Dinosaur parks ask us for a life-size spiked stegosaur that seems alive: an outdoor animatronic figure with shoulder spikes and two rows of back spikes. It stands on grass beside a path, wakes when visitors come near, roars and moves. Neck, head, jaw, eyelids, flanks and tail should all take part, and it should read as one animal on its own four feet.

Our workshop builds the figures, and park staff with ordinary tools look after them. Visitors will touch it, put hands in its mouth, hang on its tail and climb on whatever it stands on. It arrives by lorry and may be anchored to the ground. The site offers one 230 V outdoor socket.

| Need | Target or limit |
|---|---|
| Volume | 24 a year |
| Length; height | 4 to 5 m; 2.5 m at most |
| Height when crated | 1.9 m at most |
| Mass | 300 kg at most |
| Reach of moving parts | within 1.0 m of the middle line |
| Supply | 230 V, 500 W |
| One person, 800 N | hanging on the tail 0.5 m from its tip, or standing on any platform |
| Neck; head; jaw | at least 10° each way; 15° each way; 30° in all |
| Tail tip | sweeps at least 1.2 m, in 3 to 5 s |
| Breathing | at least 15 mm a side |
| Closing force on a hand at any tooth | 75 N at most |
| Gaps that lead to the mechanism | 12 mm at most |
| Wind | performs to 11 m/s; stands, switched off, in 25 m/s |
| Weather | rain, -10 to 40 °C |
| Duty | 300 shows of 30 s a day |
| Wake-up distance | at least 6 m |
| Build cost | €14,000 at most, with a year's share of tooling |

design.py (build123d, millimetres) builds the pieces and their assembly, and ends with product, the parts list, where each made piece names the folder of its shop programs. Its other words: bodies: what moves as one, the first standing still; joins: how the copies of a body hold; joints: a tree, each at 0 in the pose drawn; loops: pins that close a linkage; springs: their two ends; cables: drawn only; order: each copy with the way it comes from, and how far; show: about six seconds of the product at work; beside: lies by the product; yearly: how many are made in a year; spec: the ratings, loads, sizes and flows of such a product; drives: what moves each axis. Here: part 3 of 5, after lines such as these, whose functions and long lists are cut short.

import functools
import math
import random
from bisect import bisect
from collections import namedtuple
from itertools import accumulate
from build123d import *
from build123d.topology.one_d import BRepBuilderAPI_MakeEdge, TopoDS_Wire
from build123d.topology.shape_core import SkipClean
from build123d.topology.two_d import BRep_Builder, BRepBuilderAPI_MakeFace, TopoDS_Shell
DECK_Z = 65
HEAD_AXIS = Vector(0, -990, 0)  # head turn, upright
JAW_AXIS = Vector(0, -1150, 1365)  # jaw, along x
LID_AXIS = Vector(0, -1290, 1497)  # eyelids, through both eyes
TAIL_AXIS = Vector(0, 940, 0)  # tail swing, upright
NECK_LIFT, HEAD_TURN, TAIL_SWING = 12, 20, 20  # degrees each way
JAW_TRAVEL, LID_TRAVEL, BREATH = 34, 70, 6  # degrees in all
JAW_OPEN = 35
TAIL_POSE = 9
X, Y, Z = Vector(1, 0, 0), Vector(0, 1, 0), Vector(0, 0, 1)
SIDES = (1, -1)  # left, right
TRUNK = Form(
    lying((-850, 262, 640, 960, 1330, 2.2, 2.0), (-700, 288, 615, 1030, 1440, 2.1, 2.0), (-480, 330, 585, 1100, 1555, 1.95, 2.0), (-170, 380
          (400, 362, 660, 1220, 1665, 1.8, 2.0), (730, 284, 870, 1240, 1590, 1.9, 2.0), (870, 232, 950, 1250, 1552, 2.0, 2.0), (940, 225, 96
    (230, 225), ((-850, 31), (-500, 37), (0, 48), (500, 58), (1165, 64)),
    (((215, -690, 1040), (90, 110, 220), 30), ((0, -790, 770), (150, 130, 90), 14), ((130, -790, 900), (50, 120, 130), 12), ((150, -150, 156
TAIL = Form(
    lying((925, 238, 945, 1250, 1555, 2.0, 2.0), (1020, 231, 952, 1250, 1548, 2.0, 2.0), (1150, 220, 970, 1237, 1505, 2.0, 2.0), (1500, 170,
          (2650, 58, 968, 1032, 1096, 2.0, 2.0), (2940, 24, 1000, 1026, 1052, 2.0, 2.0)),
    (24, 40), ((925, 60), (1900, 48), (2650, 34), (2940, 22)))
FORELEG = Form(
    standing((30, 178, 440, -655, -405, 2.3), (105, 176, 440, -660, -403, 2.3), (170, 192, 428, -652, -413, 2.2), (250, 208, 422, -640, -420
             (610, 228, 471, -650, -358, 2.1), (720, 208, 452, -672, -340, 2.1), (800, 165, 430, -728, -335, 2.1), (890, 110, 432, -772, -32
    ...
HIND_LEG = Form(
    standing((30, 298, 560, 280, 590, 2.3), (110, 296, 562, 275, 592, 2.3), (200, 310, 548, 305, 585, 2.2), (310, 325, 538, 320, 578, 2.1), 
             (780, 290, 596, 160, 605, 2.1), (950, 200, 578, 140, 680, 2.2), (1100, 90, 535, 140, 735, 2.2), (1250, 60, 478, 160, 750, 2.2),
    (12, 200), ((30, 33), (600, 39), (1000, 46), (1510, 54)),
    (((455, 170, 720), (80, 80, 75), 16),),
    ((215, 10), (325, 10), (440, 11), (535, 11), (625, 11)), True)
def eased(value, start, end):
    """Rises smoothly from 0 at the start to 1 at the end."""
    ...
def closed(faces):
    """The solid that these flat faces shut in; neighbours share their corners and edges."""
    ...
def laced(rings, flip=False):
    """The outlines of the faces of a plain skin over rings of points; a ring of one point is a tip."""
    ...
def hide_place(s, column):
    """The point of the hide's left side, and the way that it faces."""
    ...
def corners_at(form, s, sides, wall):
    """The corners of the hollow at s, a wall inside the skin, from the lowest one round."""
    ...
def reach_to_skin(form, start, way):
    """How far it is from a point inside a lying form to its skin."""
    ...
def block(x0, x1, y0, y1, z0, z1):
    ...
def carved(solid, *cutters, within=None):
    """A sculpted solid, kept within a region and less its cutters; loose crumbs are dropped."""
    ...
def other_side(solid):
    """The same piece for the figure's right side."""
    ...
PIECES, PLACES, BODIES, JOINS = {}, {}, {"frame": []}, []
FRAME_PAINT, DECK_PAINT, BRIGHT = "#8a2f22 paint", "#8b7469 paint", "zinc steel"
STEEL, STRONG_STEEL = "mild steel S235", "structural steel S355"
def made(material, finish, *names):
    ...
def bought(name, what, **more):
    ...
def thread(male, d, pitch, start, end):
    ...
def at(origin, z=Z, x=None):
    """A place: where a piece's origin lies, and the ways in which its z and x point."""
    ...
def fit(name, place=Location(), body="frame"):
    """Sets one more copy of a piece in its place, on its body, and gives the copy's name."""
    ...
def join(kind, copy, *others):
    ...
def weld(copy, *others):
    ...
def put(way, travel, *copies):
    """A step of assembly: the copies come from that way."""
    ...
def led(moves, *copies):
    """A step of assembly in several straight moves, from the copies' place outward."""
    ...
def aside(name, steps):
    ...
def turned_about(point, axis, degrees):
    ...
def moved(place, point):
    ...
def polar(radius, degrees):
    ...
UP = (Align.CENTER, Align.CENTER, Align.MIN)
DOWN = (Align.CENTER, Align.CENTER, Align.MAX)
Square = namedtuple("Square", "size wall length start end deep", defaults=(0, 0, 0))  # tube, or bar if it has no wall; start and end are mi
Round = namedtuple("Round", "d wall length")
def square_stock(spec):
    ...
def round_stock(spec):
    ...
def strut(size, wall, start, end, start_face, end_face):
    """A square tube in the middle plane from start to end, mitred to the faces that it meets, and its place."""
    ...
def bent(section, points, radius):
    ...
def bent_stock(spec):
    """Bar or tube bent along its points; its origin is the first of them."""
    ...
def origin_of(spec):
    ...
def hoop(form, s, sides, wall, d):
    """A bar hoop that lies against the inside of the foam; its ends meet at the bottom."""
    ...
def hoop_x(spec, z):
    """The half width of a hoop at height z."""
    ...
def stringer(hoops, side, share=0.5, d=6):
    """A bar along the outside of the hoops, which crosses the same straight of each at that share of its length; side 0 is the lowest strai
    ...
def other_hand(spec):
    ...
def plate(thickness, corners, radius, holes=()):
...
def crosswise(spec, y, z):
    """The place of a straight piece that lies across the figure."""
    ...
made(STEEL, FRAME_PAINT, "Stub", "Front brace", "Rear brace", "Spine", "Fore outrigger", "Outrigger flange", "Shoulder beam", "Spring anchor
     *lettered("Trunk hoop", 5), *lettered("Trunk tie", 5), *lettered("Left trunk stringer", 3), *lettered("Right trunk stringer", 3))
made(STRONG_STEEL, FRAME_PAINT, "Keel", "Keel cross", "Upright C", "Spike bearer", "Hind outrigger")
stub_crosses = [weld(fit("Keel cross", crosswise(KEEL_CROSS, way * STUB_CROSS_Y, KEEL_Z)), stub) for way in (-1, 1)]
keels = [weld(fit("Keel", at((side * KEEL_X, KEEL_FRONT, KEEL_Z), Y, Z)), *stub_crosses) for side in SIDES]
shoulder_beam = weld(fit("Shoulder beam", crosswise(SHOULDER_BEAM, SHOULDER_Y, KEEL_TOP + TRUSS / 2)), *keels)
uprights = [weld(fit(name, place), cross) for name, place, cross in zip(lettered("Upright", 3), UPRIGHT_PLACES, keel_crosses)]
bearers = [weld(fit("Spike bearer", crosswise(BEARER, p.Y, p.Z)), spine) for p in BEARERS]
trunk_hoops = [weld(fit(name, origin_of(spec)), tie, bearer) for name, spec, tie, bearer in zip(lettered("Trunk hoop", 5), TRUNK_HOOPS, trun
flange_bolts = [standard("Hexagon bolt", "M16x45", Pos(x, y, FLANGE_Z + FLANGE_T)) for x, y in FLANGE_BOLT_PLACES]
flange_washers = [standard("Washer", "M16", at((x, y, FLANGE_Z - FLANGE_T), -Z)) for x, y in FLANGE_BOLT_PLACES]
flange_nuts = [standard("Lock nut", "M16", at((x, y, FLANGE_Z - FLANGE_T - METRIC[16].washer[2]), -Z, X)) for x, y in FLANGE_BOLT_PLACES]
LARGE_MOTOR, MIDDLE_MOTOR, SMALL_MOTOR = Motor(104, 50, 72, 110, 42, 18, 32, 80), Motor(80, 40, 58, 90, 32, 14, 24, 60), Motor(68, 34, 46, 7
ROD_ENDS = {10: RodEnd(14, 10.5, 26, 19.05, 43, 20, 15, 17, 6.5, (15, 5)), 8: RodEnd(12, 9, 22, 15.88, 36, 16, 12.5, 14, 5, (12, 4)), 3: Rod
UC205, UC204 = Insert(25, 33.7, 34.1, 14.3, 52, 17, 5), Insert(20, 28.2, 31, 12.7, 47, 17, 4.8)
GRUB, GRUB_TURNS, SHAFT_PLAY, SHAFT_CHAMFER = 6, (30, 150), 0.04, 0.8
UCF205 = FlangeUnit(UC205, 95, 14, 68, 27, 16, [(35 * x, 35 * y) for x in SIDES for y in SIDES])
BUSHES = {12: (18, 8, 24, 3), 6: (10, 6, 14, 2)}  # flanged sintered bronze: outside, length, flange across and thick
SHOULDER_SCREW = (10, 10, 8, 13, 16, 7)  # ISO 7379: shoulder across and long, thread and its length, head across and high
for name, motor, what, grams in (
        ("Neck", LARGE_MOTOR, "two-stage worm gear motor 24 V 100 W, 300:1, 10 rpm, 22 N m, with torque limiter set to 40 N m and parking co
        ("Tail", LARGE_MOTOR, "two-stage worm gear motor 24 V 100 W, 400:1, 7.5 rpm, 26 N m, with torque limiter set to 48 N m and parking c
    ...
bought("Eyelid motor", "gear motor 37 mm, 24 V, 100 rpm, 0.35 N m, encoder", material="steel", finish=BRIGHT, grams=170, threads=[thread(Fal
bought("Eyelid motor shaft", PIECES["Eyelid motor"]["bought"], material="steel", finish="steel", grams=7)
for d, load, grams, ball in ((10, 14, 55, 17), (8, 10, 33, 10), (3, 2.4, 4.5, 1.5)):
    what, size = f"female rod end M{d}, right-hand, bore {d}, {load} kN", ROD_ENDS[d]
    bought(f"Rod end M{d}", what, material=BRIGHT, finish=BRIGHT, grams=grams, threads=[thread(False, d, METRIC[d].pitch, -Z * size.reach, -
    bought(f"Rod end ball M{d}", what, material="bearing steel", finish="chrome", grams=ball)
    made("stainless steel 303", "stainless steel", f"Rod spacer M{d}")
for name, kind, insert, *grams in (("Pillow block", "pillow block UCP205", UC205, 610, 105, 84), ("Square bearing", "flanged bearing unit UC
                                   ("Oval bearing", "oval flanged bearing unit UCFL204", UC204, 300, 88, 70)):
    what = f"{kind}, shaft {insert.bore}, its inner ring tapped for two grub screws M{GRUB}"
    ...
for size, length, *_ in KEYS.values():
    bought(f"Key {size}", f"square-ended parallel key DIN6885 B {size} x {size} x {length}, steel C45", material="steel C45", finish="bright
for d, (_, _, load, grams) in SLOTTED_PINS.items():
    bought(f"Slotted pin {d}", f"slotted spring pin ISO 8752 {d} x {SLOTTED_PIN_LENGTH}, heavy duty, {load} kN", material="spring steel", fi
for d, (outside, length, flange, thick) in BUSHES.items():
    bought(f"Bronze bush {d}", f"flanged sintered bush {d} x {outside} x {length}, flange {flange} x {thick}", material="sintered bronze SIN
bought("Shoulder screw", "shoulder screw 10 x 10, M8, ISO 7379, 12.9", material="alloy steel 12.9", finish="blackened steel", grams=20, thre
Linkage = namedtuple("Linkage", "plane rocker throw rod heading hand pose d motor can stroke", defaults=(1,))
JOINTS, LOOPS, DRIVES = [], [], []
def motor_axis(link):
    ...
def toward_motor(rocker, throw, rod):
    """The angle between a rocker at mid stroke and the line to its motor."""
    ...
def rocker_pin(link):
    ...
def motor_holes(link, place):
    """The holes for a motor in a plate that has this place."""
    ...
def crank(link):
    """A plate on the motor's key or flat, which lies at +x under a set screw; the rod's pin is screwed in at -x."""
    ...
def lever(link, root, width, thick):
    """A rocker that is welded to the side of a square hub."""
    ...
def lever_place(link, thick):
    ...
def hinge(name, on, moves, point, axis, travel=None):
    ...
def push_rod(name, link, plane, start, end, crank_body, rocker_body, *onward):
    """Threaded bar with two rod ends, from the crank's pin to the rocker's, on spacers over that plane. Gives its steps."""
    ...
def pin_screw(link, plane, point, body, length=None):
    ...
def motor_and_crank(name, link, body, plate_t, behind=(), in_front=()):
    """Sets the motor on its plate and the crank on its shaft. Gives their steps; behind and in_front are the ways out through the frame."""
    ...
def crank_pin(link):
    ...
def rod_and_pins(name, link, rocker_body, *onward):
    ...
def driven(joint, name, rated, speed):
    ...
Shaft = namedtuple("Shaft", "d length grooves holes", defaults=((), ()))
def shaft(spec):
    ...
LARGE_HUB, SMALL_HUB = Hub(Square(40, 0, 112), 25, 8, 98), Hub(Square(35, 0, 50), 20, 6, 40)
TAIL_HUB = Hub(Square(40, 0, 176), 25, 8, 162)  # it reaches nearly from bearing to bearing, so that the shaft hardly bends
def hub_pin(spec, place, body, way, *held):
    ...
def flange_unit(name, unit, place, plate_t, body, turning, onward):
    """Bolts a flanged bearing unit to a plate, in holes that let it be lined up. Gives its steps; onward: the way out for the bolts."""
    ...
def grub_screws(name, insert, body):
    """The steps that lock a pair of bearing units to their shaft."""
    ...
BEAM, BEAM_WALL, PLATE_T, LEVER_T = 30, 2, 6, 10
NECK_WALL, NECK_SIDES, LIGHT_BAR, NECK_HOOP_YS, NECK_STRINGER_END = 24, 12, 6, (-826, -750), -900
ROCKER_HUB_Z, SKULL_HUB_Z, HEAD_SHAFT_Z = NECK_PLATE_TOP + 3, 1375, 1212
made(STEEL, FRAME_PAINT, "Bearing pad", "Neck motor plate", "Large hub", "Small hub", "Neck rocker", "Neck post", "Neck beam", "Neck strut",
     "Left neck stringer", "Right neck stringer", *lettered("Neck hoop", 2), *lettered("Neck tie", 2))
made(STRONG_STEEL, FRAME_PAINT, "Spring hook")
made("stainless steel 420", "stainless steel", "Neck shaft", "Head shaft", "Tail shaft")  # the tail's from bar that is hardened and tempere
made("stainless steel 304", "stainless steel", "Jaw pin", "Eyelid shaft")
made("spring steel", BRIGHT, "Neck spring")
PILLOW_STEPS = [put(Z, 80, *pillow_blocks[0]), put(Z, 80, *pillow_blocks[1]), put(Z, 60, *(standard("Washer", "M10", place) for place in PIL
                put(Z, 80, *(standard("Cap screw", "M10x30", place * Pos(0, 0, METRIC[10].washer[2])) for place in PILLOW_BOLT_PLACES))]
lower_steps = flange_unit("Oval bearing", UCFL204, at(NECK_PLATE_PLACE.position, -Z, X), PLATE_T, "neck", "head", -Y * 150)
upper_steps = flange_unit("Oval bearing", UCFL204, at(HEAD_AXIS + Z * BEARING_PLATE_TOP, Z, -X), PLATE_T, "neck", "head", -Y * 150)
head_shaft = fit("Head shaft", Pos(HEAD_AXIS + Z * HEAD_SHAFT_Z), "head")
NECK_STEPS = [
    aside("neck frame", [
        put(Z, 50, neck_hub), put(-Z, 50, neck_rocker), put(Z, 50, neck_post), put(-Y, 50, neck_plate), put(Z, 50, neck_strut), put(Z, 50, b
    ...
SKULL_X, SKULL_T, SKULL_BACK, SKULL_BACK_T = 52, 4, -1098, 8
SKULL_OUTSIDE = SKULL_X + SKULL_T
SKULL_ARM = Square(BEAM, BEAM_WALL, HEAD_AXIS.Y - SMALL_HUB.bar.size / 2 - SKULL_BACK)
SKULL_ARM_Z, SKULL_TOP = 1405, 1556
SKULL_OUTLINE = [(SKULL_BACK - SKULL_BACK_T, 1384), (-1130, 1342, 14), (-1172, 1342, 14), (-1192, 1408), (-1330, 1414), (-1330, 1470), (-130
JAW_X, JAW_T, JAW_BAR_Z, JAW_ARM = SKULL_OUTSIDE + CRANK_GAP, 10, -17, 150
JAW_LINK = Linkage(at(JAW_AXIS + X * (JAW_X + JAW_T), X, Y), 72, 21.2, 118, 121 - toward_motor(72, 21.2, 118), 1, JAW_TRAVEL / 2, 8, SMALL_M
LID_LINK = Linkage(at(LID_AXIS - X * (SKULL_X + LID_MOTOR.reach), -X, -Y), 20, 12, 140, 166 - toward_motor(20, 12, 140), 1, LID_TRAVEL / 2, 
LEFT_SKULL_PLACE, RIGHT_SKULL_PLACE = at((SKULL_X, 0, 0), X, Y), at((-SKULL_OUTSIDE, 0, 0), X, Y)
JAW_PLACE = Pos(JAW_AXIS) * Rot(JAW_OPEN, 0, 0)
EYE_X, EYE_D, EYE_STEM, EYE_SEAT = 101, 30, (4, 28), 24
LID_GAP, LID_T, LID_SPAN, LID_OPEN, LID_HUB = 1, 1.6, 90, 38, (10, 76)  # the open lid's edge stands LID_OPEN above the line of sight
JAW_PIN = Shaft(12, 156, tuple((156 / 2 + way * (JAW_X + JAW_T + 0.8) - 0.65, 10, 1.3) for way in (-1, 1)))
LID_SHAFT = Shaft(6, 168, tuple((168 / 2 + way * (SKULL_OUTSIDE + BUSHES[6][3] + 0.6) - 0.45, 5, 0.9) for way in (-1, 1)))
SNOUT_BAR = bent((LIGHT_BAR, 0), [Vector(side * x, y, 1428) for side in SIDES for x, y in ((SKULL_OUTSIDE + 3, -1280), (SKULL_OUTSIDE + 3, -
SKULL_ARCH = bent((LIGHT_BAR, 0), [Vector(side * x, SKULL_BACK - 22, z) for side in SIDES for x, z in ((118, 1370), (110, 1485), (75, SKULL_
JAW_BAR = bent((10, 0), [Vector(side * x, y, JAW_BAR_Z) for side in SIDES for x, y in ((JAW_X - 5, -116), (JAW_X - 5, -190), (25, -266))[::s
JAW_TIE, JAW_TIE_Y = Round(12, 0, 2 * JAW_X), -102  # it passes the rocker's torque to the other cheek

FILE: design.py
# The jaw's rod slides in a swivel on the rocker, between two springs: one of 52 to 113 N shuts the jaw, and one of at most 70 N, under the nuts, opens it. Each takes the crank's whole stroke,
# so the beak bites with less than 20 N and the teeth with less than 60, and a hand opens the jaw whether the motor runs or stands.
Swivel = namedtuple("Swivel", "head high pin long groove groove_wide")
JAW_SWIVEL, SWIVEL_PLAY, JAW_ROD_PLAY = Swivel(16, 22, 7.95, 14, 6, 0.9), 0.3, 0.2
JAW_ROD_LIFT = 2 * ROD_ENDS[8].spacer[1] + ROD_ENDS[8].wide / 2
JAW_ROD, JAW_ROD_START, JAW_ROD_THREADS = Round(8, 0, 178), 24, (18, 14)  # it starts so far from the crank's pin
JAW_SPRING_WIRE, JAW_SPRING_OUTER, JAW_SPRING_COILS, JAW_SPRING_FREE = 1.8, 22, 9, 102
OPENING_SPRING_WIRE, OPENING_SPRING_COILS, OPENING_SPRING_FREE, OPENING_SPRING_FITTED = 1.6, 7, 80, 60  # as wide as the other
SEAT_T, SEAT_PILOT = 2, 5
JAW_SPRING_START = ROD_ENDS[8].reach + METRIC[8].thin + SEAT_T
JAW_SPRING_FITTED = JAW_LINK.rod - JAW_SWIVEL.head / 2 - SEAT_T - JAW_SPRING_START
# Each eye looks through a window in a fixed socket; the lid passes behind it, and covers all of it when shut.
EYE_SOCKET_R, EYE_SOCKET_T, EYE_SOCKET_SKIRT = 20, 1.6, 14
EYE_WINDOW, EYE_GAZE = (21, 17), (35, 7)  # wide and high; degrees out to the side and up
HOME_SWITCH, HOME_GAP = (8, 1, 30), 1  # thread, pitch, length: it faces the lids' rocker when the eyes are open
HOME_PLACE = LID_LINK.plane * Pos(rocker_pin(LID_LINK) - Z * (SKULL_T + HOME_GAP))


def skull_plate(link, place, windows):
    holes = [(JAW_AXIS.Y, JAW_AXIS.Z, BUSHES[12][0]), (LID_AXIS.Y, LID_AXIS.Z, BUSHES[6][0]), *motor_holes(link, place), *windows]
    return plate(SKULL_T, SKULL_OUTLINE, 3, holes)


def make_left_skull_plate():
    return skull_plate(JAW_LINK, LEFT_SKULL_PLACE, [(-1142, 1505, 56), (-1146, 1430, 52)])


def make_right_skull_plate():
    return skull_plate(LID_LINK, RIGHT_SKULL_PLACE, [(-1226, 1470, 80), (-1146, 1440, 60), (HOME_PLACE.position.Y, HOME_PLACE.position.Z, HOME_SWITCH[0] + 0.3)])


def make_skull_back():
    half = SKULL_OUTSIDE + 2
    return plate(SKULL_BACK_T, [(-half, 1380), (half, 1380), (half, SKULL_TOP), (-half, SKULL_TOP)], 2, [(0, 1485, 80)])


def make_skull_arm():
    return square_stock(SKULL_ARM)


def make_skull_arch():
    return bent_stock(SKULL_ARCH)


def make_snout_bar():
    return bent_stock(SNOUT_BAR)


def make_eye_bracket():
    reach = EYE_X - SKULL_OUTSIDE
    return plate(SKULL_T, [(0, -10), (reach + 7, -7, 5), (reach + 7, 7, 5), (0, 10)], 1, [(reach, 0, EYE_STEM[0] + 0.2)])


def jaw_cheek(*lever_corners, holes=()):
    """A side plate of the jaw, drawn shut: x points back, y up."""
    corners = [(-JAW_ARM, JAW_BAR_Z - 7), (18, JAW_BAR_Z - 7, 14), *(lever_corners or [(18, 16, 14)]), (-16, 16, 10), (-55, JAW_BAR_Z + 8, 10), (-JAW_ARM, JAW_BAR_Z + 8)]
    return plate(JAW_T, corners, 2, [(0, 0, JAW_PIN.d), *holes])


def make_jaw_cheek():
    return jaw_cheek()


def make_jaw_rocker():
    angle = JAW_LINK.heading + JAW_LINK.pose - JAW_OPEN
    pin = polar(JAW_LINK.rocker, angle)
    tips = [pin + polar(11, angle) + polar(11, angle + turn) for turn in (-90, 90)]
    return jaw_cheek((22, 0, 10), *((p.X, p.Y, 9) for p in tips), (4, 20, 10), holes=[(pin.X, pin.Y, JAW_LINK.d)])


def make_jaw_bar():
    return bent_stock(JAW_BAR)


def make_jaw_tie():
    return round_stock(JAW_TIE)

def make_jaw_pin():
    return shaft(JAW_PIN)


def make_jaw_crank():
    return crank(JAW_LINK)


def make_jaw_push_rod():
    return round_stock(JAW_ROD)


def make_jaw_swivel():
    """Its head stands on the rocker's face, z = 0; the rod passes along x."""
    size = JAW_SWIVEL
    with BuildPart() as swivel:
        Cylinder(size.head / 2, size.high, align=UP)
        Cylinder(size.pin / 2, size.long, align=DOWN)
        chamfer(swivel.edges().sort_by(Axis.Z)[0], SHAFT_CHAMFER)
        with BuildSketch(Plane.XY.offset(-JAW_T - SWIVEL_PLAY)):
            Circle(size.pin)
            Circle(size.groove / 2, mode=Mode.SUBTRACT)
        extrude(amount=-size.groove_wide, mode=Mode.SUBTRACT)
        with Locations(at((0, 0, JAW_ROD_LIFT), X)):
            Cylinder((JAW_ROD.d + JAW_ROD_PLAY) / 2, 2 * size.head, mode=Mode.SUBTRACT)
    return swivel.part


def make_jaw_spring():
    return ring(JAW_SPRING_OUTER, JAW_SPRING_OUTER - 2 * JAW_SPRING_WIRE, JAW_SPRING_FITTED)


def make_jaw_opening_spring():
    return ring(JAW_SPRING_OUTER, JAW_SPRING_OUTER - 2 * OPENING_SPRING_WIRE, OPENING_SPRING_FITTED)


def make_spring_seat():
    with BuildPart() as seat:
        Cylinder(JAW_SPRING_OUTER / 2, SEAT_T, align=DOWN)
        Cylinder(JAW_SPRING_OUTER / 2 - JAW_SPRING_WIRE - 0.3, SEAT_PILOT, align=UP)
        chamfer(seat.edges().sort_by(Axis.Z)[-1], 1)
        Cylinder(JAW_ROD.d / 2 + 0.25, 3 * SEAT_PILOT, mode=Mode.SUBTRACT)
    return seat.part


def jaw_rod():
    """Sets the jaw's sprung rod between crank and rocker. Gives its steps, and its springs' entries."""
    link, size, body = JAW_LINK, ROD_ENDS[JAW_LINK.d], "jaw rod"
    start, end = (moved(link.plane, pin + Z * JAW_ROD_LIFT) for pin in (crank_pin(link), rocker_pin(link)))
    out, way = Plane(link.plane).z_dir, (end - start).normalized()
    along = lambda distance, facing=1: at(start + way * distance, way * facing, out.cross(way * facing))
    foot, behind, ends = at(end - out * JAW_ROD_LIFT, out, way), link.rod + JAW_SWIVEL.head / 2 + SEAT_T, (JAW_SPRING_START, JAW_SPRING_START + JAW_SPRING_FITTED)
    rear_ends = (behind, behind + OPENING_SPRING_FITTED)
    spring, opening_spring = fit("Jaw spring", along(ends[0]), body), fit("Jaw opening spring", along(rear_ends[0]), body)
    steps = [put(out, 20, fit("Jaw push rod", along(JAW_ROD_START), body)), put(-way, 40, standard("Jam nut", "M8", along(size.reach), body)),
             put(-way, 40, fit("Rod end M8", along(0, -1), body), fit("Rod end ball M8", along(0, -1), "jaw crank")),
             put(way, 180, fit("Spring seat", along(ends[0]), body)), put(way, 180, spring), put(way, 110, fit("Spring seat", along(ends[1], -1), body)), put(way, 110, fit("Jaw swivel", foot, body))]
    # The opening spring and its nuts follow when the rod is in place, since they would not pass the skull's arch
    rear_steps = [put(way, 90, fit("Spring seat", along(rear_ends[0]), body)), put(way, 90, opening_spring), put(way, 50, fit("Spring seat", along(rear_ends[1], -1), body)),
                  *(put(way, 30, standard("Jam nut", "M8", along(rear_ends[1] + SEAT_T + k * METRIC[8].thin), body)) for k in range(2))]
    hinge(body, "jaw crank", body, start, out)
    LOOPS.append({"between": [body, "jaw"], "at": list(end), "axis": list(out)})
    return [*(put(out, 30, fit("Rod spacer M8", link.plane * Pos(crank_pin(link) + Z * k * size.spacer[1]), "jaw crank")) for k in range(2)), aside(body, steps), led([out * 16, -way * 80, out * 30], f"@{body}"),
            put(out, 40, standard("Cap screw", "M8x30", at(start + out * size.wide / 2, out), "jaw crank")),
            put(-way, 20, standard("Retaining clip", "6", foot * Pos(0, 0, 0.1 - JAW_T - SWIVEL_PLAY - JAW_SWIVEL.groove_wide), body)), *rear_steps], \
        [{"copy": copy, "from": [body, list(start + way * a)], "to": [body, list(start + way * b)]} for copy, (a, b) in ((spring, ends), (opening_spring, rear_ends))]


def make_home_switch():
    d, _, length = HOME_SWITCH
    with BuildPart() as switch:
        Cylinder(d / 2, length, align=DOWN)
        Cylinder(d / 4, length + 5, align=DOWN)  # the lead's sleeve
    return switch.part


def make_panel_nut(d, pitch):
    return hexagon_nut(d, d + 5, 4)


def panel_nut(d, pitch, place, body="frame"):
    bought(name := f"Panel nut M{d}x{pitch}", f"panel nut M{d} x {pitch}", material="brass", finish="nickel", grams=round(d / 3), threads=[thread(False, d, pitch, (0, 0, 0), (0, 0, 4))])
    return fit(name, place, body)


def make_eyelid_crank():
    return crank(LID_LINK)


def make_eyelid_shaft():
    return shaft(LID_SHAFT)


def make_eyelid_rocker():
    return plate(SKULL_T, [(-7, -7), (LID_LINK.rocker + 5, -5), (LID_LINK.rocker + 5, 5), (-7, 7)], 4, [(0, 0, LID_SHAFT.d), (LID_LINK.rocker, 0, LID_LINK.d)])


def make_eye():
    with BuildPart() as eye:
        Sphere(EYE_D / 2)
        Cylinder(EYE_STEM[0] / 2, EYE_STEM[1], align=DOWN)
    return eye.part


def make_eyelid():
    """A quarter of a shell round the eye; z points outward along the shaft, x to the lid's middle."""
    inner = EYE_D / 2 + LID_GAP
    with BuildPart() as lid:
        Sphere(inner + LID_T, arc_size3=LID_SPAN, rotation=(0, 0, -LID_SPAN / 2), align=None)
        with Locations((0, 0, LID_HUB[1] - EYE_X)):
            Cylinder(LID_HUB[0] / 2, EYE_X - LID_HUB[1] - inner + 2, align=UP)
            Cylinder(LID_SHAFT.d / 2 + 0.05, LID_SHAFT.length / 2 - LID_HUB[1] + 0.2, align=UP, mode=Mode.SUBTRACT)
        Sphere(inner, mode=Mode.SUBTRACT)
        split(bisect_by=Plane.YZ)  # the hub is a saddle that is glued onto the shaft
    return lid.part


def make_left_eye_socket():
    """A dome over the eye and its lid, with a skirt that is slotted for the eye's stem."""
    inner, (outward, upward) = EYE_SOCKET_R - EYE_SOCKET_T, EYE_GAZE
    with BuildPart() as socket:
        with BuildSketch():
            for radius, mode in ((EYE_SOCKET_R, Mode.ADD), (inner, Mode.SUBTRACT)):
                SlotCenterPoint((-EYE_SOCKET_R, 0), (0, 0), 2 * radius, mode=mode)
            with Locations((-EYE_SOCKET_SKIRT, 0)):
                Rectangle(3 * EYE_SOCKET_R, 2 * EYE_SOCKET_R, align=Align.MIN, mode=Mode.INTERSECT)
        revolve(axis=Axis.X)
        with BuildSketch(Plane(Rot(-upward, 0, 0) * Rot(0, 0, outward) * Plane.XZ.location)):
            Ellipse(EYE_WINDOW[0] / 2, EYE_WINDOW[1] / 2)
        extrude(amount=2 * EYE_SOCKET_R, mode=Mode.SUBTRACT)
        with BuildSketch():
            SlotCenterPoint((-EYE_SOCKET_SKIRT, 0), (0, 0), EYE_STEM[0] + 0.6)
        extrude(amount=-2 * EYE_SOCKET_R, mode=Mode.SUBTRACT)
    return socket.part


def make_right_eye_socket():
    return other_side(make_left_eye_socket())


made("stainless steel 304", "stainless steel", "Jaw push rod")
PIECES["Jaw push rod"]["threads"] = [thread(True, 8, 1.25, (0, 0, 0), (0, 0, JAW_ROD_THREADS[0])), thread(True, 8, 1.25, (0, 0, JAW_ROD.length - JAW_ROD_THREADS[1]), (0, 0, JAW_ROD.length))]
made("brass C360", "brass", "Jaw swivel")
made("spring steel", BRIGHT, "Jaw spring", "Jaw opening spring")
made("PA12", "black plastic", "Spring seat")
made("PA12", "#a1938a paint", "Left eye socket", "Right eye socket")
bought("Home switch", "inductive proximity switch M8 x 1, 5 V, NPN, range 2 mm, IP67", material="brass", finish="nickel", grams=12, threads=[thread(True, *HOME_SWITCH[:2], (0, 0, 0), (0, 0, -HOME_SWITCH[2]))])
made(STEEL, FRAME_PAINT, "Left skull plate", "Right skull plate", "Skull arm", "Skull arch", "Snout bar", "Eye bracket")
made(STRONG_STEEL, FRAME_PAINT, "Skull back", "Jaw cheek", "Jaw rocker", "Jaw bar", "Jaw tie")
made("stainless steel 304", "stainless steel", "Eyelid rocker")
made("PA12", "#8f9384 paint", "Eyelid")
bought("Eye", "glass eye 30 mm on a stem", material="glass", finish="#3a2420 paint", grams=36)
SKULL_HUB_PLACE = Pos(HEAD_AXIS + Z * SKULL_HUB_Z) * Rot(0, 0, -90)
skull_hub = fit("Small hub", SKULL_HUB_PLACE, "head")
skull_arm = weld(fit("Skull arm", at((0, SKULL_BACK, SKULL_ARM_Z), Y, X), "head"), skull_hub)
skull_back = weld(fit("Skull back", at((0, SKULL_BACK, 0), -Y, X), "head"), skull_arm)
skull_plates = [weld(fit("Left skull plate", LEFT_SKULL_PLACE, "head"), skull_back), weld(fit("Right skull plate", RIGHT_SKULL_PLACE, "head"), skull_back)]
skull_arch = weld(fit("Skull arch", origin_of(SKULL_ARCH), "head"), *skull_plates)
snout_bar = weld(fit("Snout bar", origin_of(SNOUT_BAR), "head"), *skull_plates)
eye_brackets = [weld(fit("Eye bracket", at(LID_AXIS + X * side * SKULL_OUTSIDE - Z * (EYE_SEAT + SKULL_T), Z, X * side), "head"), cheek) for side, cheek in zip(SIDES, skull_plates)]
bushes = [[join("press", fit(f"Bronze bush {d}", at(axis + X * side * SKULL_OUTSIDE, X * side), "head"), cheek) for d, axis in ((12, JAW_AXIS), (6, LID_AXIS))] for side, cheek in zip(SIDES, skull_plates)]
jaw_bar = fit("Jaw bar", JAW_PLACE * origin_of(JAW_BAR), "jaw")
jaw_tie = fit("Jaw tie", JAW_PLACE * crosswise(JAW_TIE, JAW_TIE_Y, JAW_BAR_Z), "jaw")
jaw_cheeks = [weld(fit(name, JAW_PLACE * at((x, 0, 0), X, Y), "jaw"), jaw_bar, jaw_tie) for name, x in (("Jaw rocker", JAW_X), ("Jaw cheek", -JAW_X - JAW_T))]
jaw_washers = [standard("Washer", "M12", at(JAW_AXIS + X * side * (JAW_X - 0.25), -X * side), "jaw") for side in SIDES]  # picked as shims, to leave 0.25 each side
JAW_PIN_PLACE, LID_SHAFT_PLACE = at(JAW_AXIS - X * JAW_PIN.length / 2, X, -Z), at(LID_AXIS - X * LID_SHAFT.length / 2, X, -Z)
jaw_pin = fit("Jaw pin", JAW_PIN_PLACE, "jaw")
jaw_clips = [standard("Retaining clip", "10", JAW_PIN_PLACE * Pos(0, 0, z + 0.05) * Rot(0, 0, 180), "jaw") for z, _, _ in JAW_PIN.grooves]
lid_shaft = fit("Eyelid shaft", LID_SHAFT_PLACE, "eyelids")
lid_rocker = weld(fit("Eyelid rocker", lever_place(LID_LINK, SKULL_T), "eyelids"), lid_shaft)
lid_clips = [standard("Retaining clip", "5", LID_SHAFT_PLACE * Pos(0, 0, z + 0.1), "eyelids") for z, _, _ in LID_SHAFT.grooves]
LID_MIDDLE = Vector(0, -math.cos(math.radians(LID_OPEN + LID_SPAN / 2)), math.sin(math.radians(LID_OPEN + LID_SPAN / 2)))
lids = [join("glue", fit("Eyelid", at(LID_AXIS + X * side * EYE_X, X * side, LID_MIDDLE), "eyelids"), lid_shaft) for side in SIDES]
eyes = [join("glue", fit("Eye", Pos(LID_AXIS + X * side * EYE_X), "head"), bracket) for side, bracket in zip(SIDES, eye_brackets)]
hinge("jaw", "head", "jaw", JAW_AXIS, X, (-JAW_TRAVEL, 0))
hinge("blink", "head", "eyelids", LID_AXIS, X, (0, LID_TRAVEL))
driven("jaw", "Jaw", 10, 34)  # what the motor can give; the springs pass on 2.1 to 7.8 N m to shut it, and at most 4.8 to open it
driven("blink", "Eyelid", 0.5, 230)
HOME_SEAT = Vector(-SKULL_OUTSIDE, HOME_PLACE.position.Y, HOME_PLACE.position.Z)
HOME_STEPS = [put(-X, 50, fit("Home switch", HOME_PLACE, "head")), put(-X, 30, panel_nut(*HOME_SWITCH[:2], at(HOME_SEAT, -X), "head")), put(X, 30, panel_nut(*HOME_SWITCH[:2], at(HOME_SEAT + X * SKULL_T, X), "head"))]
JAW_ROD_STEPS, JAW_SPRINGS = jaw_rod()
HEAD_STEPS = [
    aside("skull", [
        put(Z, 50, skull_hub), put(-Y, 50, skull_arm), put(-Y, 50, skull_back), put(-Y, 50, *skull_plates), put(Z, 250, skull_arch), put(-Y, 150, snout_bar), put(Z, 100, *eye_brackets),
        put(X, 30, *bushes[0]), put(-X, 30, *bushes[1]), *HOME_STEPS, *motor_and_crank("Eyelid", LID_LINK, "head", SKULL_T), *motor_and_crank("Jaw", JAW_LINK, "head", SKULL_T),
        aside("lid shaft", [put(X, 50, lid_shaft), put(-X, 30, lid_rocker)]), put(-X, 180, "@lid shaft"), put(Z, 40, *lid_clips),
        *rod_and_pins("Eyelid", LID_LINK, "eyelids"),
        put(-Z, 60, *jaw_washers), aside("jaw frame", [put(Z, 50, jaw_bar), put(X, 50, jaw_cheeks[0]), put(-X, 50, jaw_tie), put(-X, 50, jaw_cheeks[1])]), put(-Z, 150, "@jaw frame"),
        put(-X, 170, jaw_pin), put(-Z, 40, *jaw_clips), *JAW_ROD_STEPS, put(Z, 60, *eyes), put(LID_MIDDLE, 60, *lids)]),  # the jaw's rod comes in past the eyes' places
    put(Z, 250, "@skull"), hub_pin(SMALL_HUB, SKULL_HUB_PLACE, "head", 1, skull_hub, head_shaft)]

# ---- A5, tail swing: an upright shaft in two square flange units, and a beam with hoops
TAIL_PLATE_T, TAIL_HUB_Z, TAIL_UPPER_Z, TAIL_MOTOR_Z, TAIL_SHAFT_Z = 8, 1120, 1312, 1207, 1060
TAIL_LINK = Linkage(at(TAIL_AXIS + Z * (TAIL_MOTOR_Z + LARGE_MOTOR.reach), Z, X), 150, 52, 280, 0, -1, -TAIL_POSE, 10, LARGE_MOTOR, -90)
TAIL_TURN = turned_about(TAIL_AXIS, Z, -TAIL_POSE)
TAIL_SHAFT = Shaft(25, 300, holes=((TAIL_HUB_Z + TAIL_HUB.pin_z - TAIL_SHAFT_Z, 90, TAIL_HUB.pin),))
TAIL_ROOT, TAIL_END = TAIL_AXIS + Vector(0, TAIL_HUB.bar.size / 2, 1240), Vector(0, 2540, 1037)
TAIL_BEAM, TAIL_BEAM_PLACE = strut(TRUSS, 2, TAIL_ROOT, TAIL_END, Y, TAIL_END - TAIL_ROOT)
TAIL_BEAM = TAIL_BEAM._replace(deep=60)
VISITOR = 800  # newtons
TAIL_PROP, TAIL_PROP_Y = Square(TRUSS, TRUSS_WALL, TAIL_MOTOR_Z - KEEL_TOP), 790
TAIL_FORK, TAIL_FORK_PLAY = (64, 32), 0.2  # the upper plate's fork: across its tips, deep; play on each side of the upright
TAIL_WALL, TAIL_SIDES, TAIL_HOOP_YS, TAIL_BEARER_D = 30, 8, (1250, 1600, 1950, 2280), 12
TAIL_HOOPS = [hoop(TAIL, y, TAIL_SIDES, TAIL_WALL, LIGHT_BAR) for y in TAIL_HOOP_YS]
TAIL_SLOPE = (TAIL_END - TAIL_ROOT).normalized()
TAIL_BEARER_PLACES = [TAIL_ROOT + TAIL_SLOPE * ((y - (LIGHT_BAR + TAIL_BEARER_D) / 2 - TAIL_ROOT.Y) / TAIL_SLOPE.Y) + Z * ((TAIL_BEAM.deep + TAIL_BEARER_D) / 2 / TAIL_SLOPE.Y + 0.02) for y in TAIL_HOOP_YS]
TAIL_BEARERS = [Round(TAIL_BEARER_D, 0, round(2 * hoop_x(spec, p.Z) + 4)) for spec, p in zip(TAIL_HOOPS, TAIL_BEARER_PLACES)]
TAIL_STRINGERS = [stringer(TAIL_HOOPS, side) for side in (0, 1)]  # under the tail, and at each side
SQUARE_HOLES = [(0, 0, 40), *((x, y, 11) for x, y in UCF205.bolts)]


def make_lower_tail_plate():
    return plate(TAIL_PLATE_T, oblong(2 * KEEL_X, 106), 6, SQUARE_HOLES)


def make_upper_tail_plate():
    """It forks round the rear upright, and is welded to its back and along both its sides."""
    front, (across, deep), slot = UPRIGHT_YS[2] + TRUSS / 2 - TAIL_AXIS.Y, TAIL_FORK, TRUSS / 2 + TAIL_FORK_PLAY
    prong = [(slot, front, 2 * REAR_UPRIGHT_WALL), (slot, front - deep, 2), (across / 2, front - deep, 6)]
    return plate(TAIL_PLATE_T, [*((-x, y, r) for x, y, r in prong[::-1]), *prong, (52, -52), (52, 52), (-52, 52), (-52, -52)], 12, SQUARE_HOLES)


def make_tail_motor_plate():
    holes = motor_holes(TAIL_LINK, Pos(0, 0, TAIL_MOTOR_Z))
    x, y, _ = holes[0]
    back = UPRIGHT_YS[2] + 18
    return plate(PLATE_T, [(x - 58, y - 55), (x + 55, y - 55), (x + 55, y + 45), (KEEL_X + 26, back), (TRUSS / 2, back, 1), (TRUSS / 2, back - 60, 5)], 20, holes)


def make_tail_motor_prop():
    return square_stock(TAIL_PROP)


def make_tail_crank():
    return crank(TAIL_LINK)


def make_tail_rocker():
    return lever(TAIL_LINK, TAIL_HUB.bar.size / 2, 36, LEVER_T)


def make_tail_shaft():
    return shaft(TAIL_SHAFT)


def make_tail_beam():
    return square_stock(TAIL_BEAM)


def make_lower_tail_stringer():
    return bent_stock(TAIL_STRINGERS[0])


def make_left_tail_stringer():
    return bent_stock(TAIL_STRINGERS[1])


def make_right_tail_stringer():
    return bent_stock(other_hand(TAIL_STRINGERS[1]))


def make_tail_hoop_a():
    return bent_stock(TAIL_HOOPS[0])


def make_tail_hoop_b():
    return bent_stock(TAIL_HOOPS[1])


def make_tail_hoop_c():
    return bent_stock(TAIL_HOOPS[2])


def make_tail_hoop_d():
    return bent_stock(TAIL_HOOPS[3])


def make_tail_bearer_a():
    return round_stock(TAIL_BEARERS[0])


def make_tail_bearer_b():
    return round_stock(TAIL_BEARERS[1])


def make_tail_bearer_c():
    return round_stock(TAIL_BEARERS[2])


def make_tail_bearer_d():
    return round_stock(TAIL_BEARERS[3])


made(STEEL, FRAME_PAINT, "Lower tail plate", "Upper tail plate", "Tail motor prop", "Lower tail stringer", "Left tail stringer", "Right tail stringer", *lettered("Tail hoop", 4))
made(STRONG_STEEL, FRAME_PAINT, "Tail motor plate", "Tail hub", "Tail rocker", "Tail beam", *lettered("Tail bearer", 4))
lower_tail_plate = weld(fit("Lower tail plate", Pos(TAIL_AXIS + Z * KEEL_TOP)), *keels)
upper_tail_plate = weld(fit("Upper tail plate", Pos(TAIL_AXIS + Z * TAIL_UPPER_Z)), uprights[2])
tail_prop = weld(fit("Tail motor prop", Pos(KEEL_X, TAIL_PROP_Y, KEEL_TOP)), keels[0])
tail_motor_plate = weld(fit("Tail motor plate", Pos(0, 0, TAIL_MOTOR_Z)), tail_prop, uprights[2])
TAIL_HUB_PLACE = TAIL_TURN * Pos(TAIL_AXIS + Z * TAIL_HUB_Z)
tail_hub = fit("Tail hub", TAIL_HUB_PLACE, "tail")
tail_rocker = weld(fit("Tail rocker", lever_place(TAIL_LINK, LEVER_T), "tail"), tail_hub)
tail_beam = weld(fit("Tail beam", TAIL_TURN * TAIL_BEAM_PLACE, "tail"), tail_hub)
tail_bearers = [weld(fit(name, TAIL_TURN * crosswise(spec, p.Y, p.Z), "tail"), tail_beam) for name, spec, p in zip(lettered("Tail bearer", 4), TAIL_BEARERS, TAIL_BEARER_PLACES)]
tail_hoops = [weld(fit(name, TAIL_TURN * origin_of(spec), "tail"), bearer) for name, spec, bearer in zip(lettered("Tail hoop", 4), TAIL_HOOPS, tail_bearers)]
tail_stringers = [weld(fit(f"{name} tail stringer", TAIL_TURN * origin_of(spec), "tail"), *tail_hoops) for name, spec in zip(("Lower", "Left", "Right"), (*TAIL_STRINGERS, other_hand(TAIL_STRINGERS[1])))]
lower_steps = flange_unit("Square bearing", UCF205, at(TAIL_AXIS + Z * KEEL_TOP, -Z, -X), TAIL_PLATE_T, "frame", "tail", Y * 200)
upper_steps = flange_unit("Square bearing", UCF205, at(TAIL_AXIS + Z * (TAIL_UPPER_Z + TAIL_PLATE_T), Z, X), TAIL_PLATE_T, "frame", "tail", Y * 200)
tail_shaft = fit("Tail shaft", TAIL_TURN * Pos(TAIL_AXIS + Z * TAIL_SHAFT_Z), "tail")
hinge("tail swing", "frame", "tail", TAIL_AXIS + Z * TAIL_ROOT.Z, Z, (TAIL_POSE - TAIL_SWING, TAIL_POSE + TAIL_SWING))
driven("tail swing", "Tail", 65, 10)
TAIL_WAY, TAIL_SIDE = Plane(TAIL_TURN).y_dir, Plane(TAIL_TURN).x_dir
TAIL_STEPS = [*lower_steps, *upper_steps, put(TAIL_WAY, 250, "@tail frame"), put(Z, 320, tail_shaft), hub_pin(TAIL_HUB, TAIL_HUB_PLACE, "tail", 1, tail_hub, tail_shaft),
              *grub_screws("Square bearing", UC205, "tail"), *motor_and_crank("Tail", TAIL_LINK, "frame", PLATE_T, (X * 500,)), *rod_and_pins("Tail", TAIL_LINK, "tail", Y * 130, X * 500)]

# ---- A6, breathing: one crank pulls down two rockers, and a hoop on each hinge bar presses its flank out
FLANK_X, FLANK_Z, FLANK_T, FLANK_BAR_H, FLANK_PLAY = 252, 1345, 5, 32, 1.5
FLANK_THREAD = (16, 22)  # tapped, drilled
BREATH_ROCKER, BREATH_THROW, BREATH_ROD, BREATH_PLATE_T = 210, 12, 170, 4
BREATH_Y = -STUB_CROSS_Y - BREATH_PLATE_T / 2 + SMALL_MOTOR.reach
BREATH_DROP = math.sqrt(BREATH_ROCKER ** 2 - BREATH_THROW ** 2 + BREATH_ROD ** 2 - FLANK_X ** 2)  # from the hinges down to the motor, which lies in the middle
BREATH_HEADING = toward_motor(BREATH_ROCKER, BREATH_THROW, BREATH_ROD) - math.degrees(math.atan2(BREATH_DROP, FLANK_X))
FLANK_YS = (TRUNK_HOOP_YS[1] + TRUNK_BAR / 2, TRUNK_HOOP_YS[2] - TRUNK_BAR / 2)  # the outer faces of the two cross bars
FLANK_BAR_LENGTH = round(2 * max(hoop_x(spec, FLANK_Z) for spec in TRUNK_HOOPS[1:3]) + 10)
FLANK_TUBE, FLANK_BEND = (18, 2), 45  # a hoop's two legs yield at 258 N m; the stalled motor gives 210
FLANK_HINGE = Round(20, 0, FLANK_YS[1] - FLANK_YS[0] - 2 * (SHOULDER_SCREW[1] - FLANK_PLAY))
FLANK_MIDDLE, FLANK_HOOP_WIDTH, FLANK_HOOP_FOOT = Vector(FLANK_X, sum(FLANK_YS) / 2, FLANK_Z), 210, 1160
FLANK_KNEE, FLANK_FOOT = (Vector(hoop_x(TRUNK_HOOPS[1], z) + TRUNK_BAR - FLANK_TUBE[0] / 2, 0, z) - Vector(FLANK_X, 0, FLANK_Z) for z in (1290, FLANK_HOOP_FOOT))
FLANK_HOOP = bent(FLANK_TUBE, [p + Y * way * FLANK_HOOP_WIDTH / 2 for way in (-1, 1) for p in (FLANK_KNEE.normalized() * FLANK_HINGE.d / 2, FLANK_KNEE, FLANK_FOOT)[::-way]], FLANK_BEND)


def breath_link():
    """The left linkage as drawn, breathed out: the crank points straight up."""
    link = Linkage(at((FLANK_X, BREATH_Y, FLANK_Z), Y, -X), BREATH_ROCKER, BREATH_THROW, BREATH_ROD, BREATH_HEADING, -1, 0, 8, SMALL_MOTOR, -90, -1)
    pin = motor_axis(link) + Y * BREATH_THROW
    turn = math.degrees(math.atan2(pin.Y, pin.X) + math.acos((pin.length ** 2 + link.rocker ** 2 - link.rod ** 2) / (2 * pin.length * link.rocker)))
    return link._replace(pose=turn - link.heading)


BREATH_LINK = breath_link()
BREATH_PLATE_PLACE = at((0, -STUB_CROSS_Y + BREATH_PLATE_T / 2, 0), -Y, X)


def make_flank_bar():
    return plate(FLANK_T, oblong(FLANK_BAR_LENGTH, FLANK_BAR_H), 10, [(side * FLANK_X, 0, SHOULDER_SCREW[0] + 0.3) for side in SIDES])


def make_flank_hinge():
    with BuildPart() as bar:
        add(round_stock(FLANK_HINGE))
        with Locations(at((0, 0, 0), Z), at((0, 0, FLANK_HINGE.length), -Z)):
            Cylinder(SHOULDER_SCREW[2] / 2, FLANK_THREAD[0], align=UP, mode=Mode.SUBTRACT)
            Cylinder(6.8 / 2, FLANK_THREAD[1], align=UP, mode=Mode.SUBTRACT)
    return bar.part


def make_flank_hoop():
    return bent_stock(FLANK_HOOP)


def make_flank_rocker():
    return plate(8, [(-19, -19, 15), (BREATH_ROCKER + 10, -9), (BREATH_ROCKER + 10, 9), (-19, 19, 15)], 7, [(0, 0, FLANK_HINGE.d + 0.3), (BREATH_ROCKER, 0, BREATH_LINK.d)])


def make_breathing_plate():
    holes = motor_holes(BREATH_LINK, BREATH_PLATE_PLACE)
    return plate(BREATH_PLATE_T, [(-45, KEEL_TOP), (45, KEEL_TOP), (40, holes[0][1] + 40, 25), (-40, holes[0][1] + 40, 25)], 1, holes)


def make_breathing_crank():
    return crank(BREATH_LINK)


made(STEEL, FRAME_PAINT, "Flank bar", "Flank hinge", "Flank rocker", "Breathing plate")
made(STRONG_STEEL, FRAME_PAINT, "Flank hoop")

flank_bars = [weld(fit("Flank bar", at((0, y, FLANK_Z), Y * way, X)), bar) for y, way, bar in zip(FLANK_YS, (1, -1), trunk_hoops[1:3])]
breathing_plate = weld(fit("Breathing plate", BREATH_PLATE_PLACE), stub_crosses[0])
BREATH_STEPS = motor_and_crank("Breathing", BREATH_LINK, "frame", BREATH_PLATE_T)
for side, name in zip(SIDES, ("left", "right")):
    body, middle = f"{name} flank", Vector(side * FLANK_X, FLANK_MIDDLE.Y, FLANK_Z)
    plane = BREATH_LINK.plane * Pos(0, 0, (side < 0) * (ROD_ENDS[8].spacer[1] + ROD_ENDS[8].wide))  # the right rod lies behind the left one
    pivot, pin = (Vector(FLANK_X - side * (FLANK_X - p.X), p.Y) for p in (Vector(), rocker_pin(BREATH_LINK)))
    bar = fit("Flank hinge", at(middle - Y * FLANK_HINGE.length / 2, Y), body)
    rocker = weld(fit("Flank rocker", plane * at(pivot - Z * 8, Z, pin - pivot), body), bar)
    flank_hoop = weld(fit("Flank hoop", at(middle, Z, X * side) * origin_of(FLANK_HOOP), body), bar)
    pivots = [fit("Shoulder screw", at(middle + Y * way * FLANK_HINGE.length / 2, Y * way), body) for way in (-1, 1)]
    hinge("breathing" if side > 0 else "right flank", "frame", body, middle, -Y * side, (0, BREATH) if side > 0 else (-0.2, BREATH + 0.4))
    BREATH_STEPS += [aside(body, [put(Z, 50, bar), put(-Y, 150, rocker), put(X * side, 50, flank_hoop)]), led([-Z * 60, X * side * 450], f"@{body}"), put(-Y, 40, pivots[0]), put(Y, 40, pivots[1]),
                     *push_rod(f"{name} flank rod", BREATH_LINK, plane, crank_pin(BREATH_LINK), pin, "breathing crank", body, X * side * 50, Z * 500), put(Y, 35, pin_screw(BREATH_LINK, plane, pin, body))]
BREATH_STEPS.append(put(Y, 50, pin_screw(BREATH_LINK, plane, crank_pin(BREATH_LINK), "breathing crank", 40)))
driven("breathing", "Breathing", 90, 2.6)


# ---- Spikes: fluted, of stiff foam under the same skin as the body. Each large one is glued onto a threaded core, by which it screws into a socket on the frame
# A spike's rows: (height above its root, bow along x, bow along y, half width along x, half width along y).
SPIKE_WALL, SPIKE_RIDGES, SPIKE_FLUTE, SPIKE_TIP = 2, 18, 0.11, 9
SPIKE_VENT = 0.35  # of a small spike's root
SPIKE_BAND, SPIKE_CONE, SPIKE_FOOT = 7, 26, 22  # the root that lies in the foam: a band, and a cone down to a flat foot
SPIKE_TAPER = ((0, 1), (0.07, 0.97), (0.2, 0.87), (0.4, 0.69), (0.6, 0.51), (0.8, 0.32), (0.93, 0.14), (1, 0))
CORE_D, CORE_STEP, CORE_SQUEEZE, CORE_DRAFT = 12, 20, 1.5, 0.25  # cores are cut in steps of length; the foam's hole tapers to a little under their size
CORE_SHARE = 0.45  # of a spike's length
SOCKET = Round(20, 4, 30)


def straight_spike(length, across, along, bow):
    return tuple((t * length, bow * t * t, 0, SPIKE_TIP + (across / 2 - SPIKE_TIP) * f, SPIKE_TIP + (along / 2 - SPIKE_TIP) * f) for t, f in SPIKE_TAPER)


LONG_SPIKE, BOWED_SPIKE, MIDDLE_SPIKE = straight_spike(600, 130, 165, 22), straight_spike(630, 150, 165, 95), straight_spike(490, 125, 155, 14)
SHORT_SPIKE = straight_spike(310, 100, 135, 10)
# The small ones are printed. Their roots slant with the skin, into which they are sunk all round: (rows, degrees of slant)
SMALL_SPIKES = {"Neck": (straight_spike(175, 66, 96, -4), 52), "Left crown": (straight_spike(156, 78, 96, -10), 12), "Right crown": (straight_spike(142, 78, 96, 20), 12)}
SHOULDER_SPIKE = ((0, 0, 0, 88, 71), (30, 0, 0, 90, 73), (72, 17, 3, 68, 58), (125, 29, 13, 54, 48), (195, 29, 36, 46, 42), (270, 21, 72, 37, 34), (335, 12, 110, 27, 25), (372, 7, 134, 15, 15), (382, 6, 140, 9, 9))


def spike_rings(rows, fluted=True):
    """Rings of points from the foot of the root cone to the tip."""
    def section(z, x, y, half_x, half_y):
        points = []
        for k in range(2 * SPIKE_RIDGES):
            from_edge = min(k % SPIKE_RIDGES, -k % SPIKE_RIDGES)  # grooves are shallow beside the mould's parting
            groove = SPIKE_FLUTE * (k % 2) * (0.4 if from_edge == 1 else 1 - 0.3 * (k % 3 == 0)) * min((half_x - SPIKE_TIP) / 12, 1) * (z > -SPIKE_CONE) if fluted else SPIKE_FLUTE / 2
            way = polar(1 - groove, 90 + 180 * k / SPIKE_RIDGES)
            points.append(Vector(x + half_x * way.X, y + half_y * way.Y, z))
        return points

    z, x, y, *_ = rows[-1]
    root = [section(-SPIKE_CONE, 0, 0, SPIKE_FOOT, SPIKE_FOOT), section(-SPIKE_BAND, 0, 0, rows[0][3] - 2, rows[0][4] - 2)]
    return [*root, *(section(*row) for row in rows), section(z + 5, x, y, 6.5, 6.5), [Vector(x, y, z + 8)]]


def spike_outside(rows):
    return closed(laced(spike_rings(rows)))


def core_top(rows):
    """How far the straight core reaches into a spike: less where the spike bends away from it."""
    return min(CORE_SHARE * rows[-1][0], max(z for z, x, y, *halves in rows if math.hypot(x, y) + CORE_D < min(halves)))


def core_hole(rows, past=1):
    deep, radius = core_top(rows) + SPIKE_CONE + past, (CORE_D - CORE_SQUEEZE) / 2
    return Solid.make_cone(radius + deep * math.tan(math.radians(CORE_DRAFT)), radius, deep, Plane.XY.offset(-SPIKE_CONE - past))


def spike(rows):
    return carved(spike_outside(rows), core_hole(rows))


def spike_seat(kind, place):
    """The pocket in the foam that takes a spike's root, and lets its core through."""
    if kind in SMALL_SPIKES:
        return closed(laced([[moved(place, p) for p in points[::2]] for points in small_spike_rings(kind, False)[:5]]))
    foot, *root = ([moved(place, p) for p in points[::2]] for points in spike_rings(SPIKE_ROWS[kind], False)[:5])
    way, middle = Plane(place).z_dir, sum(foot, Vector()) / len(foot)
    neck = [middle + (p - middle) * 0.6 for p in foot]
    return closed(laced([[p - way * 70 for p in neck], neck, [p + way * 2 for p in foot], *root]))


def make_long_spike():
    return spike(LONG_SPIKE)


def make_bowed_spike():
    return spike(BOWED_SPIKE)


def make_middle_spike():
    return spike(MIDDLE_SPIKE)


def make_short_spike():
    return spike(SHORT_SPIKE)


def small_spike_rings(kind, fluted=True):
    rows, slant = SMALL_SPIKES[kind]
    return [[p - Z * (p.X * math.tan(math.radians(slant)) * eased(p.Z, rows[-1][0], 0)) for p in points] for points in spike_rings(rows, fluted)[1:]]


def small_spike(kind):
    """A shell with a floor to glue it by, and a hole in the floor for the powder."""
    rings = [(sum(points, Vector()) / len(points), points[::2]) for points in small_spike_rings(kind, False)[:-3]]
    vent = [[middle + (p - middle) * SPIKE_VENT - Z * past for p in points] for (middle, points), past in zip(rings, (2, 0))]
    room = [[middle + (p - middle) * (1 - SPIKE_FLUTE / 2 - SPIKE_WALL / math.hypot(p.X - middle.X, p.Y - middle.Y)) for p in points] for middle, points in rings[2:]]
    return carved(closed(laced(small_spike_rings(kind))), closed(laced([*vent, *room])))


def make_neck_spike():
    return small_spike("Neck")


def make_left_crown_spike():
    return small_spike("Left crown")


def make_right_crown_spike():
    return small_spike("Right crown")


RIGHT_SHOULDER_SPIKE, LEFT_SHOULDER_SPIKE = SHOULDER_SPIKE, tuple((z, x, -y, *halves) for z, x, y, *halves in SHOULDER_SPIKE)


def make_left_shoulder_spike():
    return spike(LEFT_SHOULDER_SPIKE)


def make_right_shoulder_spike():
    return spike(RIGHT_SHOULDER_SPIKE)


def make_spike_core(length):
    return make_threaded_rod(CORE_D, length)


def make_core_socket():
    return round_stock(SOCKET)


SPIKE_ROWS = {"Long": LONG_SPIKE, "Bowed": BOWED_SPIKE, "Middle": MIDDLE_SPIKE, "Short": SHORT_SPIKE, "Left shoulder": LEFT_SHOULDER_SPIKE, "Right shoulder": RIGHT_SHOULDER_SPIKE}
# Each core is set by eye. For each bearer, the left and the right spike: (kind, its socket's distance from the middle, splay, rake)
BACK_SPIKES = (
    (("Short", 105, 15, -10), ("Short", 112, 5, -10)),
    (("Middle", 92, 24, 0), ("Middle", 132, 10, 2)),
    (("Bowed", 85, 36, 6), ("Long", 140, 12, 3)),
    (("Long", 112, 24, 14), ("Bowed", 130, 22, 12)),
    (("Middle", 130, 26, 16), ("Middle", 142, 26, 10)),
    (("Short", 164, 42, 26), ("Short", 164, 42, 26)))
TAIL_SPIKES = (("Short", 70, 12, 38), ("Short", 58, 16, 42), ("Middle", 30, 22, 48), ("Middle", 42, 30, 48))
NECK_SPIKE, CROWN_SPIKE = (218, 28.5, 8, -4), (455, 29, 27, 8)  # (place along the hide, column, splay, rake)
SHOULDER_SOCKET_X, SHOULDER_ROOT_X, SPIKE_SUNK, SMALL_SPIKE_SUNK = 240, 362, 12, 7
# A bead of silicone seals each root to the skin and keeps it from turning; it is cut to unscrew the spike for crating.
SPIKE_PAINT = "#d4917f paint"
made("foam", SPIKE_PAINT, *(f"{kind} spike" for kind in SPIKE_ROWS))
made("PA12", SPIKE_PAINT, *(f"{kind} spike" for kind in SMALL_SPIKES))
made(STEEL, FRAME_PAINT, "Core socket")
SEATS, SOCKETS, SPIKE_STEPS = {}, {"frame": [], "tail": []}, []


def spike_way(side, splay, rake):
    return Vector(side * math.tan(math.radians(splay)), math.sin(math.radians(rake)), math.cos(math.radians(rake))).normalized()


def set_spike(kind, root, way, bow, foam, body, socket=None, bearer=None, turn=Location()):
    """Sets a spike into its foam; with a socket, on a core that is screwed into it."""
    place = at(root, way, bow - way * way.dot(bow))
    SEATS.setdefault(foam, []).append((kind, place))
    shell, out = fit(f"{kind} spike", turn * place, body), Plane(turn * place).z_dir
    if not socket:
        SPIKE_STEPS.append(put(out, 100, join("glue", shell, f"{foam}-1")))
        return
    foot = turn * at(socket - way * SOCKET.length / 2, way)
    SOCKETS[body].append(put(out if body == "frame" else (Z - TAIL_WAY).normalized(), 250 if body == "frame" else 120, weld(fit("Core socket", foot, body), bearer)))
    length = CORE_STEP * math.floor(((root - socket).length + SOCKET.length / 2 + core_top(SPIKE_ROWS[kind]) - 4) / CORE_STEP)
    bought(f"Spike core {length}", f"threaded rod DIN 976 M{CORE_D} x {length}, class 8.8", material=BRIGHT, finish=BRIGHT, grams=round(0.728 * length),
           threads=[thread(True, CORE_D, METRIC[CORE_D].pitch, (0, 0, 0), (0, 0, -length))])
    core = fit(f"Spike core {length}", foot * Pos(0, 0, length + 2), body)
    join("glue", shell, core, f"{foam}-1")
    SPIKE_STEPS.extend([aside(shell.lower(), [put(out, 50, shell), put(-out, length, core)]), put(out, length + 20, f"@{shell.lower()}")])


def spike_on_bearer(form, foam, body, bearer, point, reach, side, kind, x, splay, rake, turn=Location()):
    way = spike_way(side, splay, rake)
    socket = point + X * side * x + way.cross(X).normalized() * math.copysign(abs(reach) + SOCKET.d / 2 + 0.05, reach)
    root = socket + way * max(reach_to_skin(form, socket, way) - SPIKE_SUNK, SOCKET.length / 2 + SPIKE_CONE + 3)
    set_spike(kind, root, way, X * side, foam, body, socket, bearer, turn)


for k, (side, name) in enumerate(zip(SIDES, ("Left", "Right"))):
    for pair, bearer, point in zip(BACK_SPIKES, bearers, BEARERS):
        spike_on_bearer(TRUNK, f"{name} trunk foam", "frame", bearer, point, BEARER.d / 2, side, *pair[k])
    for row, bearer, point in zip(TAIL_SPIKES, tail_bearers, TAIL_BEARER_PLACES):
        spike_on_bearer(TAIL, f"{name} tail foam", "tail", bearer, point, -TAIL_BEARER_D / 2, side, *row, TAIL_TURN)
    for kind, part, (s, column, splay, rake) in (("Neck", "neck", NECK_SPIKE), (f"{name} crown", "head", CROWN_SPIKE)):
        point, out = hide_place(s, column)
        point -= out * SMALL_SPIKE_SUNK
        set_spike(kind, Vector(side * point.X, point.Y, point.Z), spike_way(side, splay, rake), X * side, f"{name} {part} foam", part)
    level = Vector(0, SHOULDER_Y, KEEL_TOP + TRUSS + SOCKET.d / 2 + 0.02)
    set_spike(f"{name} shoulder", level + X * side * SHOULDER_ROOT_X, X * side, Z, f"{name} foreleg outer foam", "frame", level + X * side * SHOULDER_SOCKET_X, shoulder_beam)

# ---- Leg frames: a weldment of a bent tube, two rings and a flange, which slides in a foot. It is bolted to its outrigger, and the foot to the base, before the leg's foam is closed round it
# The tube is never welded to the foot's socket: it can sink by FOOT_FLOAT, so that the leg draws no load when the trunk leans.
LEG_WALL, LEG_SIDES, LEG_BEND = 28, 8, 50
FOOT_TOP, FOOT_FLOAT, FOOT_SOCKET = DECK_Z + FOOT_PLATE_T, 15, Round(*LEG_SOCKET, 50)
FORELEG_RING_ZS, HIND_RING_ZS = (300, 610), (310, 640)
FORELEG_TUBE = bent(LEG_TUBE, [Vector(x, FORE_Y, z) for x, z in ((FORE_OUTRIGGER.length / 2 + OUTRIGGER_FLANGE_T + LEG_FLANGE_T, OUTRIGGER_Z), (366, OUTRIGGER_Z), (FORE_X, 380), (FORE_X, FOOT_TOP + FOOT_FLOAT))], LEG_BEND)
HIND_TUBE = bent(LEG_TUBE, [Vector(x, HIND_Y, z) for x, z in ((HIND_OUTRIGGER.length / 2 + OUTRIGGER_FLANGE_T + LEG_FLANGE_T, OUTRIGGER_Z), (HIND_X, OUTRIGGER_Z), (HIND_X, FOOT_TOP + FOOT_FLOAT))], LEG_BEND)


def leg_ring(form, tube, z):
    """A ring against the inside of the foam, whose first straight is a spoke from the leg's tube."""
    a, b = next(pair for pair in zip(tube.points[1:], tube.points[2:]) if pair[0].Z > z >= pair[1].Z)
    start = a + (b - a) * ((z - a.Z) / (b.Z - a.Z)) - Y * LEG_TUBE[0] / 2
    corners = corners_at(form, z, LEG_SIDES, LEG_WALL + LIGHT_BAR / 2 - 1)
    front = Vector(start.X, corners[0].Y, z)
    return bent((LIGHT_BAR, 0), [start, front, *corners[:-1], corners[-2] + (corners[-1] - corners[-2]) * 0.95], 1.5 * LIGHT_BAR)


FORELEG_RINGS, HIND_RINGS = [leg_ring(FORELEG, FORELEG_TUBE, z) for z in FORELEG_RING_ZS], [leg_ring(HIND_LEG, HIND_TUBE, z) for z in HIND_RING_ZS]


def make_foreleg_tube():
    return bent_stock(FORELEG_TUBE)


def make_hind_leg_tube():
    return bent_stock(HIND_TUBE)


def make_leg_flange():
    return plate(LEG_FLANGE_T, oblong(*LEG_FLANGE), 10, [(x * LEG_BOLTS / 2, 0, LEG_BOLT_HOLE) for x in SIDES])


def make_foot_plate():
    return plate(FOOT_PLATE_T, oblong(*FOOT_PLATE), 12, [(0, y * FOOT_BOLTS / 2, 9) for y in SIDES])


def make_foot_socket():
    return round_stock(FOOT_SOCKET)


def make_foreleg_ring_a():
    return bent_stock(FORELEG_RINGS[0])


def make_foreleg_ring_b():
    return bent_stock(FORELEG_RINGS[1])


def make_hind_leg_ring_a():
    return bent_stock(HIND_RINGS[0])


def make_hind_leg_ring_b():
    return bent_stock(HIND_RINGS[1])


# ---- Foam body: halves that are foamed cold in glass-fibre moulds, laid up by hand on one carved master
# Its weather skin is stretch gauze and a millimetre of brushed silicone under the colour, carried over every glued seam; like all coats it is not drawn
# a seam is slit to change a motor, and glued again. Belly and tail have drains
# The trunk's foam is glued to its hoops along the back and the belly only, so that the flank hoops can bulge it; it is drawn at rest
FAR = 4000
LEFT = block(0, FAR, -FAR, FAR, -FAR, FAR)
# At each joint one foam ends in a ball about the axis, and the next laps over it as a socket: they slide without touching, and the mechanism stays covered through the whole travel.
# Both faces are skinned, and the little rain that passes runs down inside to the drains
SEAM, TAIL_PLAY = 1.5, 6
TAIL_GABLE = 6  # degrees
SNOUT_END, TRUNK_END, TAIL_FRONT, TAIL_HOLLOW_END = -1436, 1102, 1016, 2560
NECK_BACK = ((-578, 1470), (-630, 1390), (-668, 1290), (-712, 1146), (-760, 800))  # y, z of the edge that lies in the chest
SKIRT_START, SKIRT_SPAN, SKIRT_SUNK = 60, 25, 2  # a plain skirt keeps the throat in the chest at full lift: degrees below the level, degrees long, depth under the scales
HEAD_BALL = ((146, 1218), (152, 1290), (154, 1370), (150, 1430), (139, 1480), (120, 1522), (84, 1556), (10, 1574))  # radius, height
HEAD_BALL_ROOM = ((124, 1205), (124, 1330), (116, 1420), (92, 1462), (50, 1494), (10, 1504))
HEAD_WINDOW = ((52, 1200), (52, 1260), (44, 1275), (42, 1295), (36, 1335), (35, 1372), (24, 1400))  # the opening in the back of the ball: degrees to each side, height
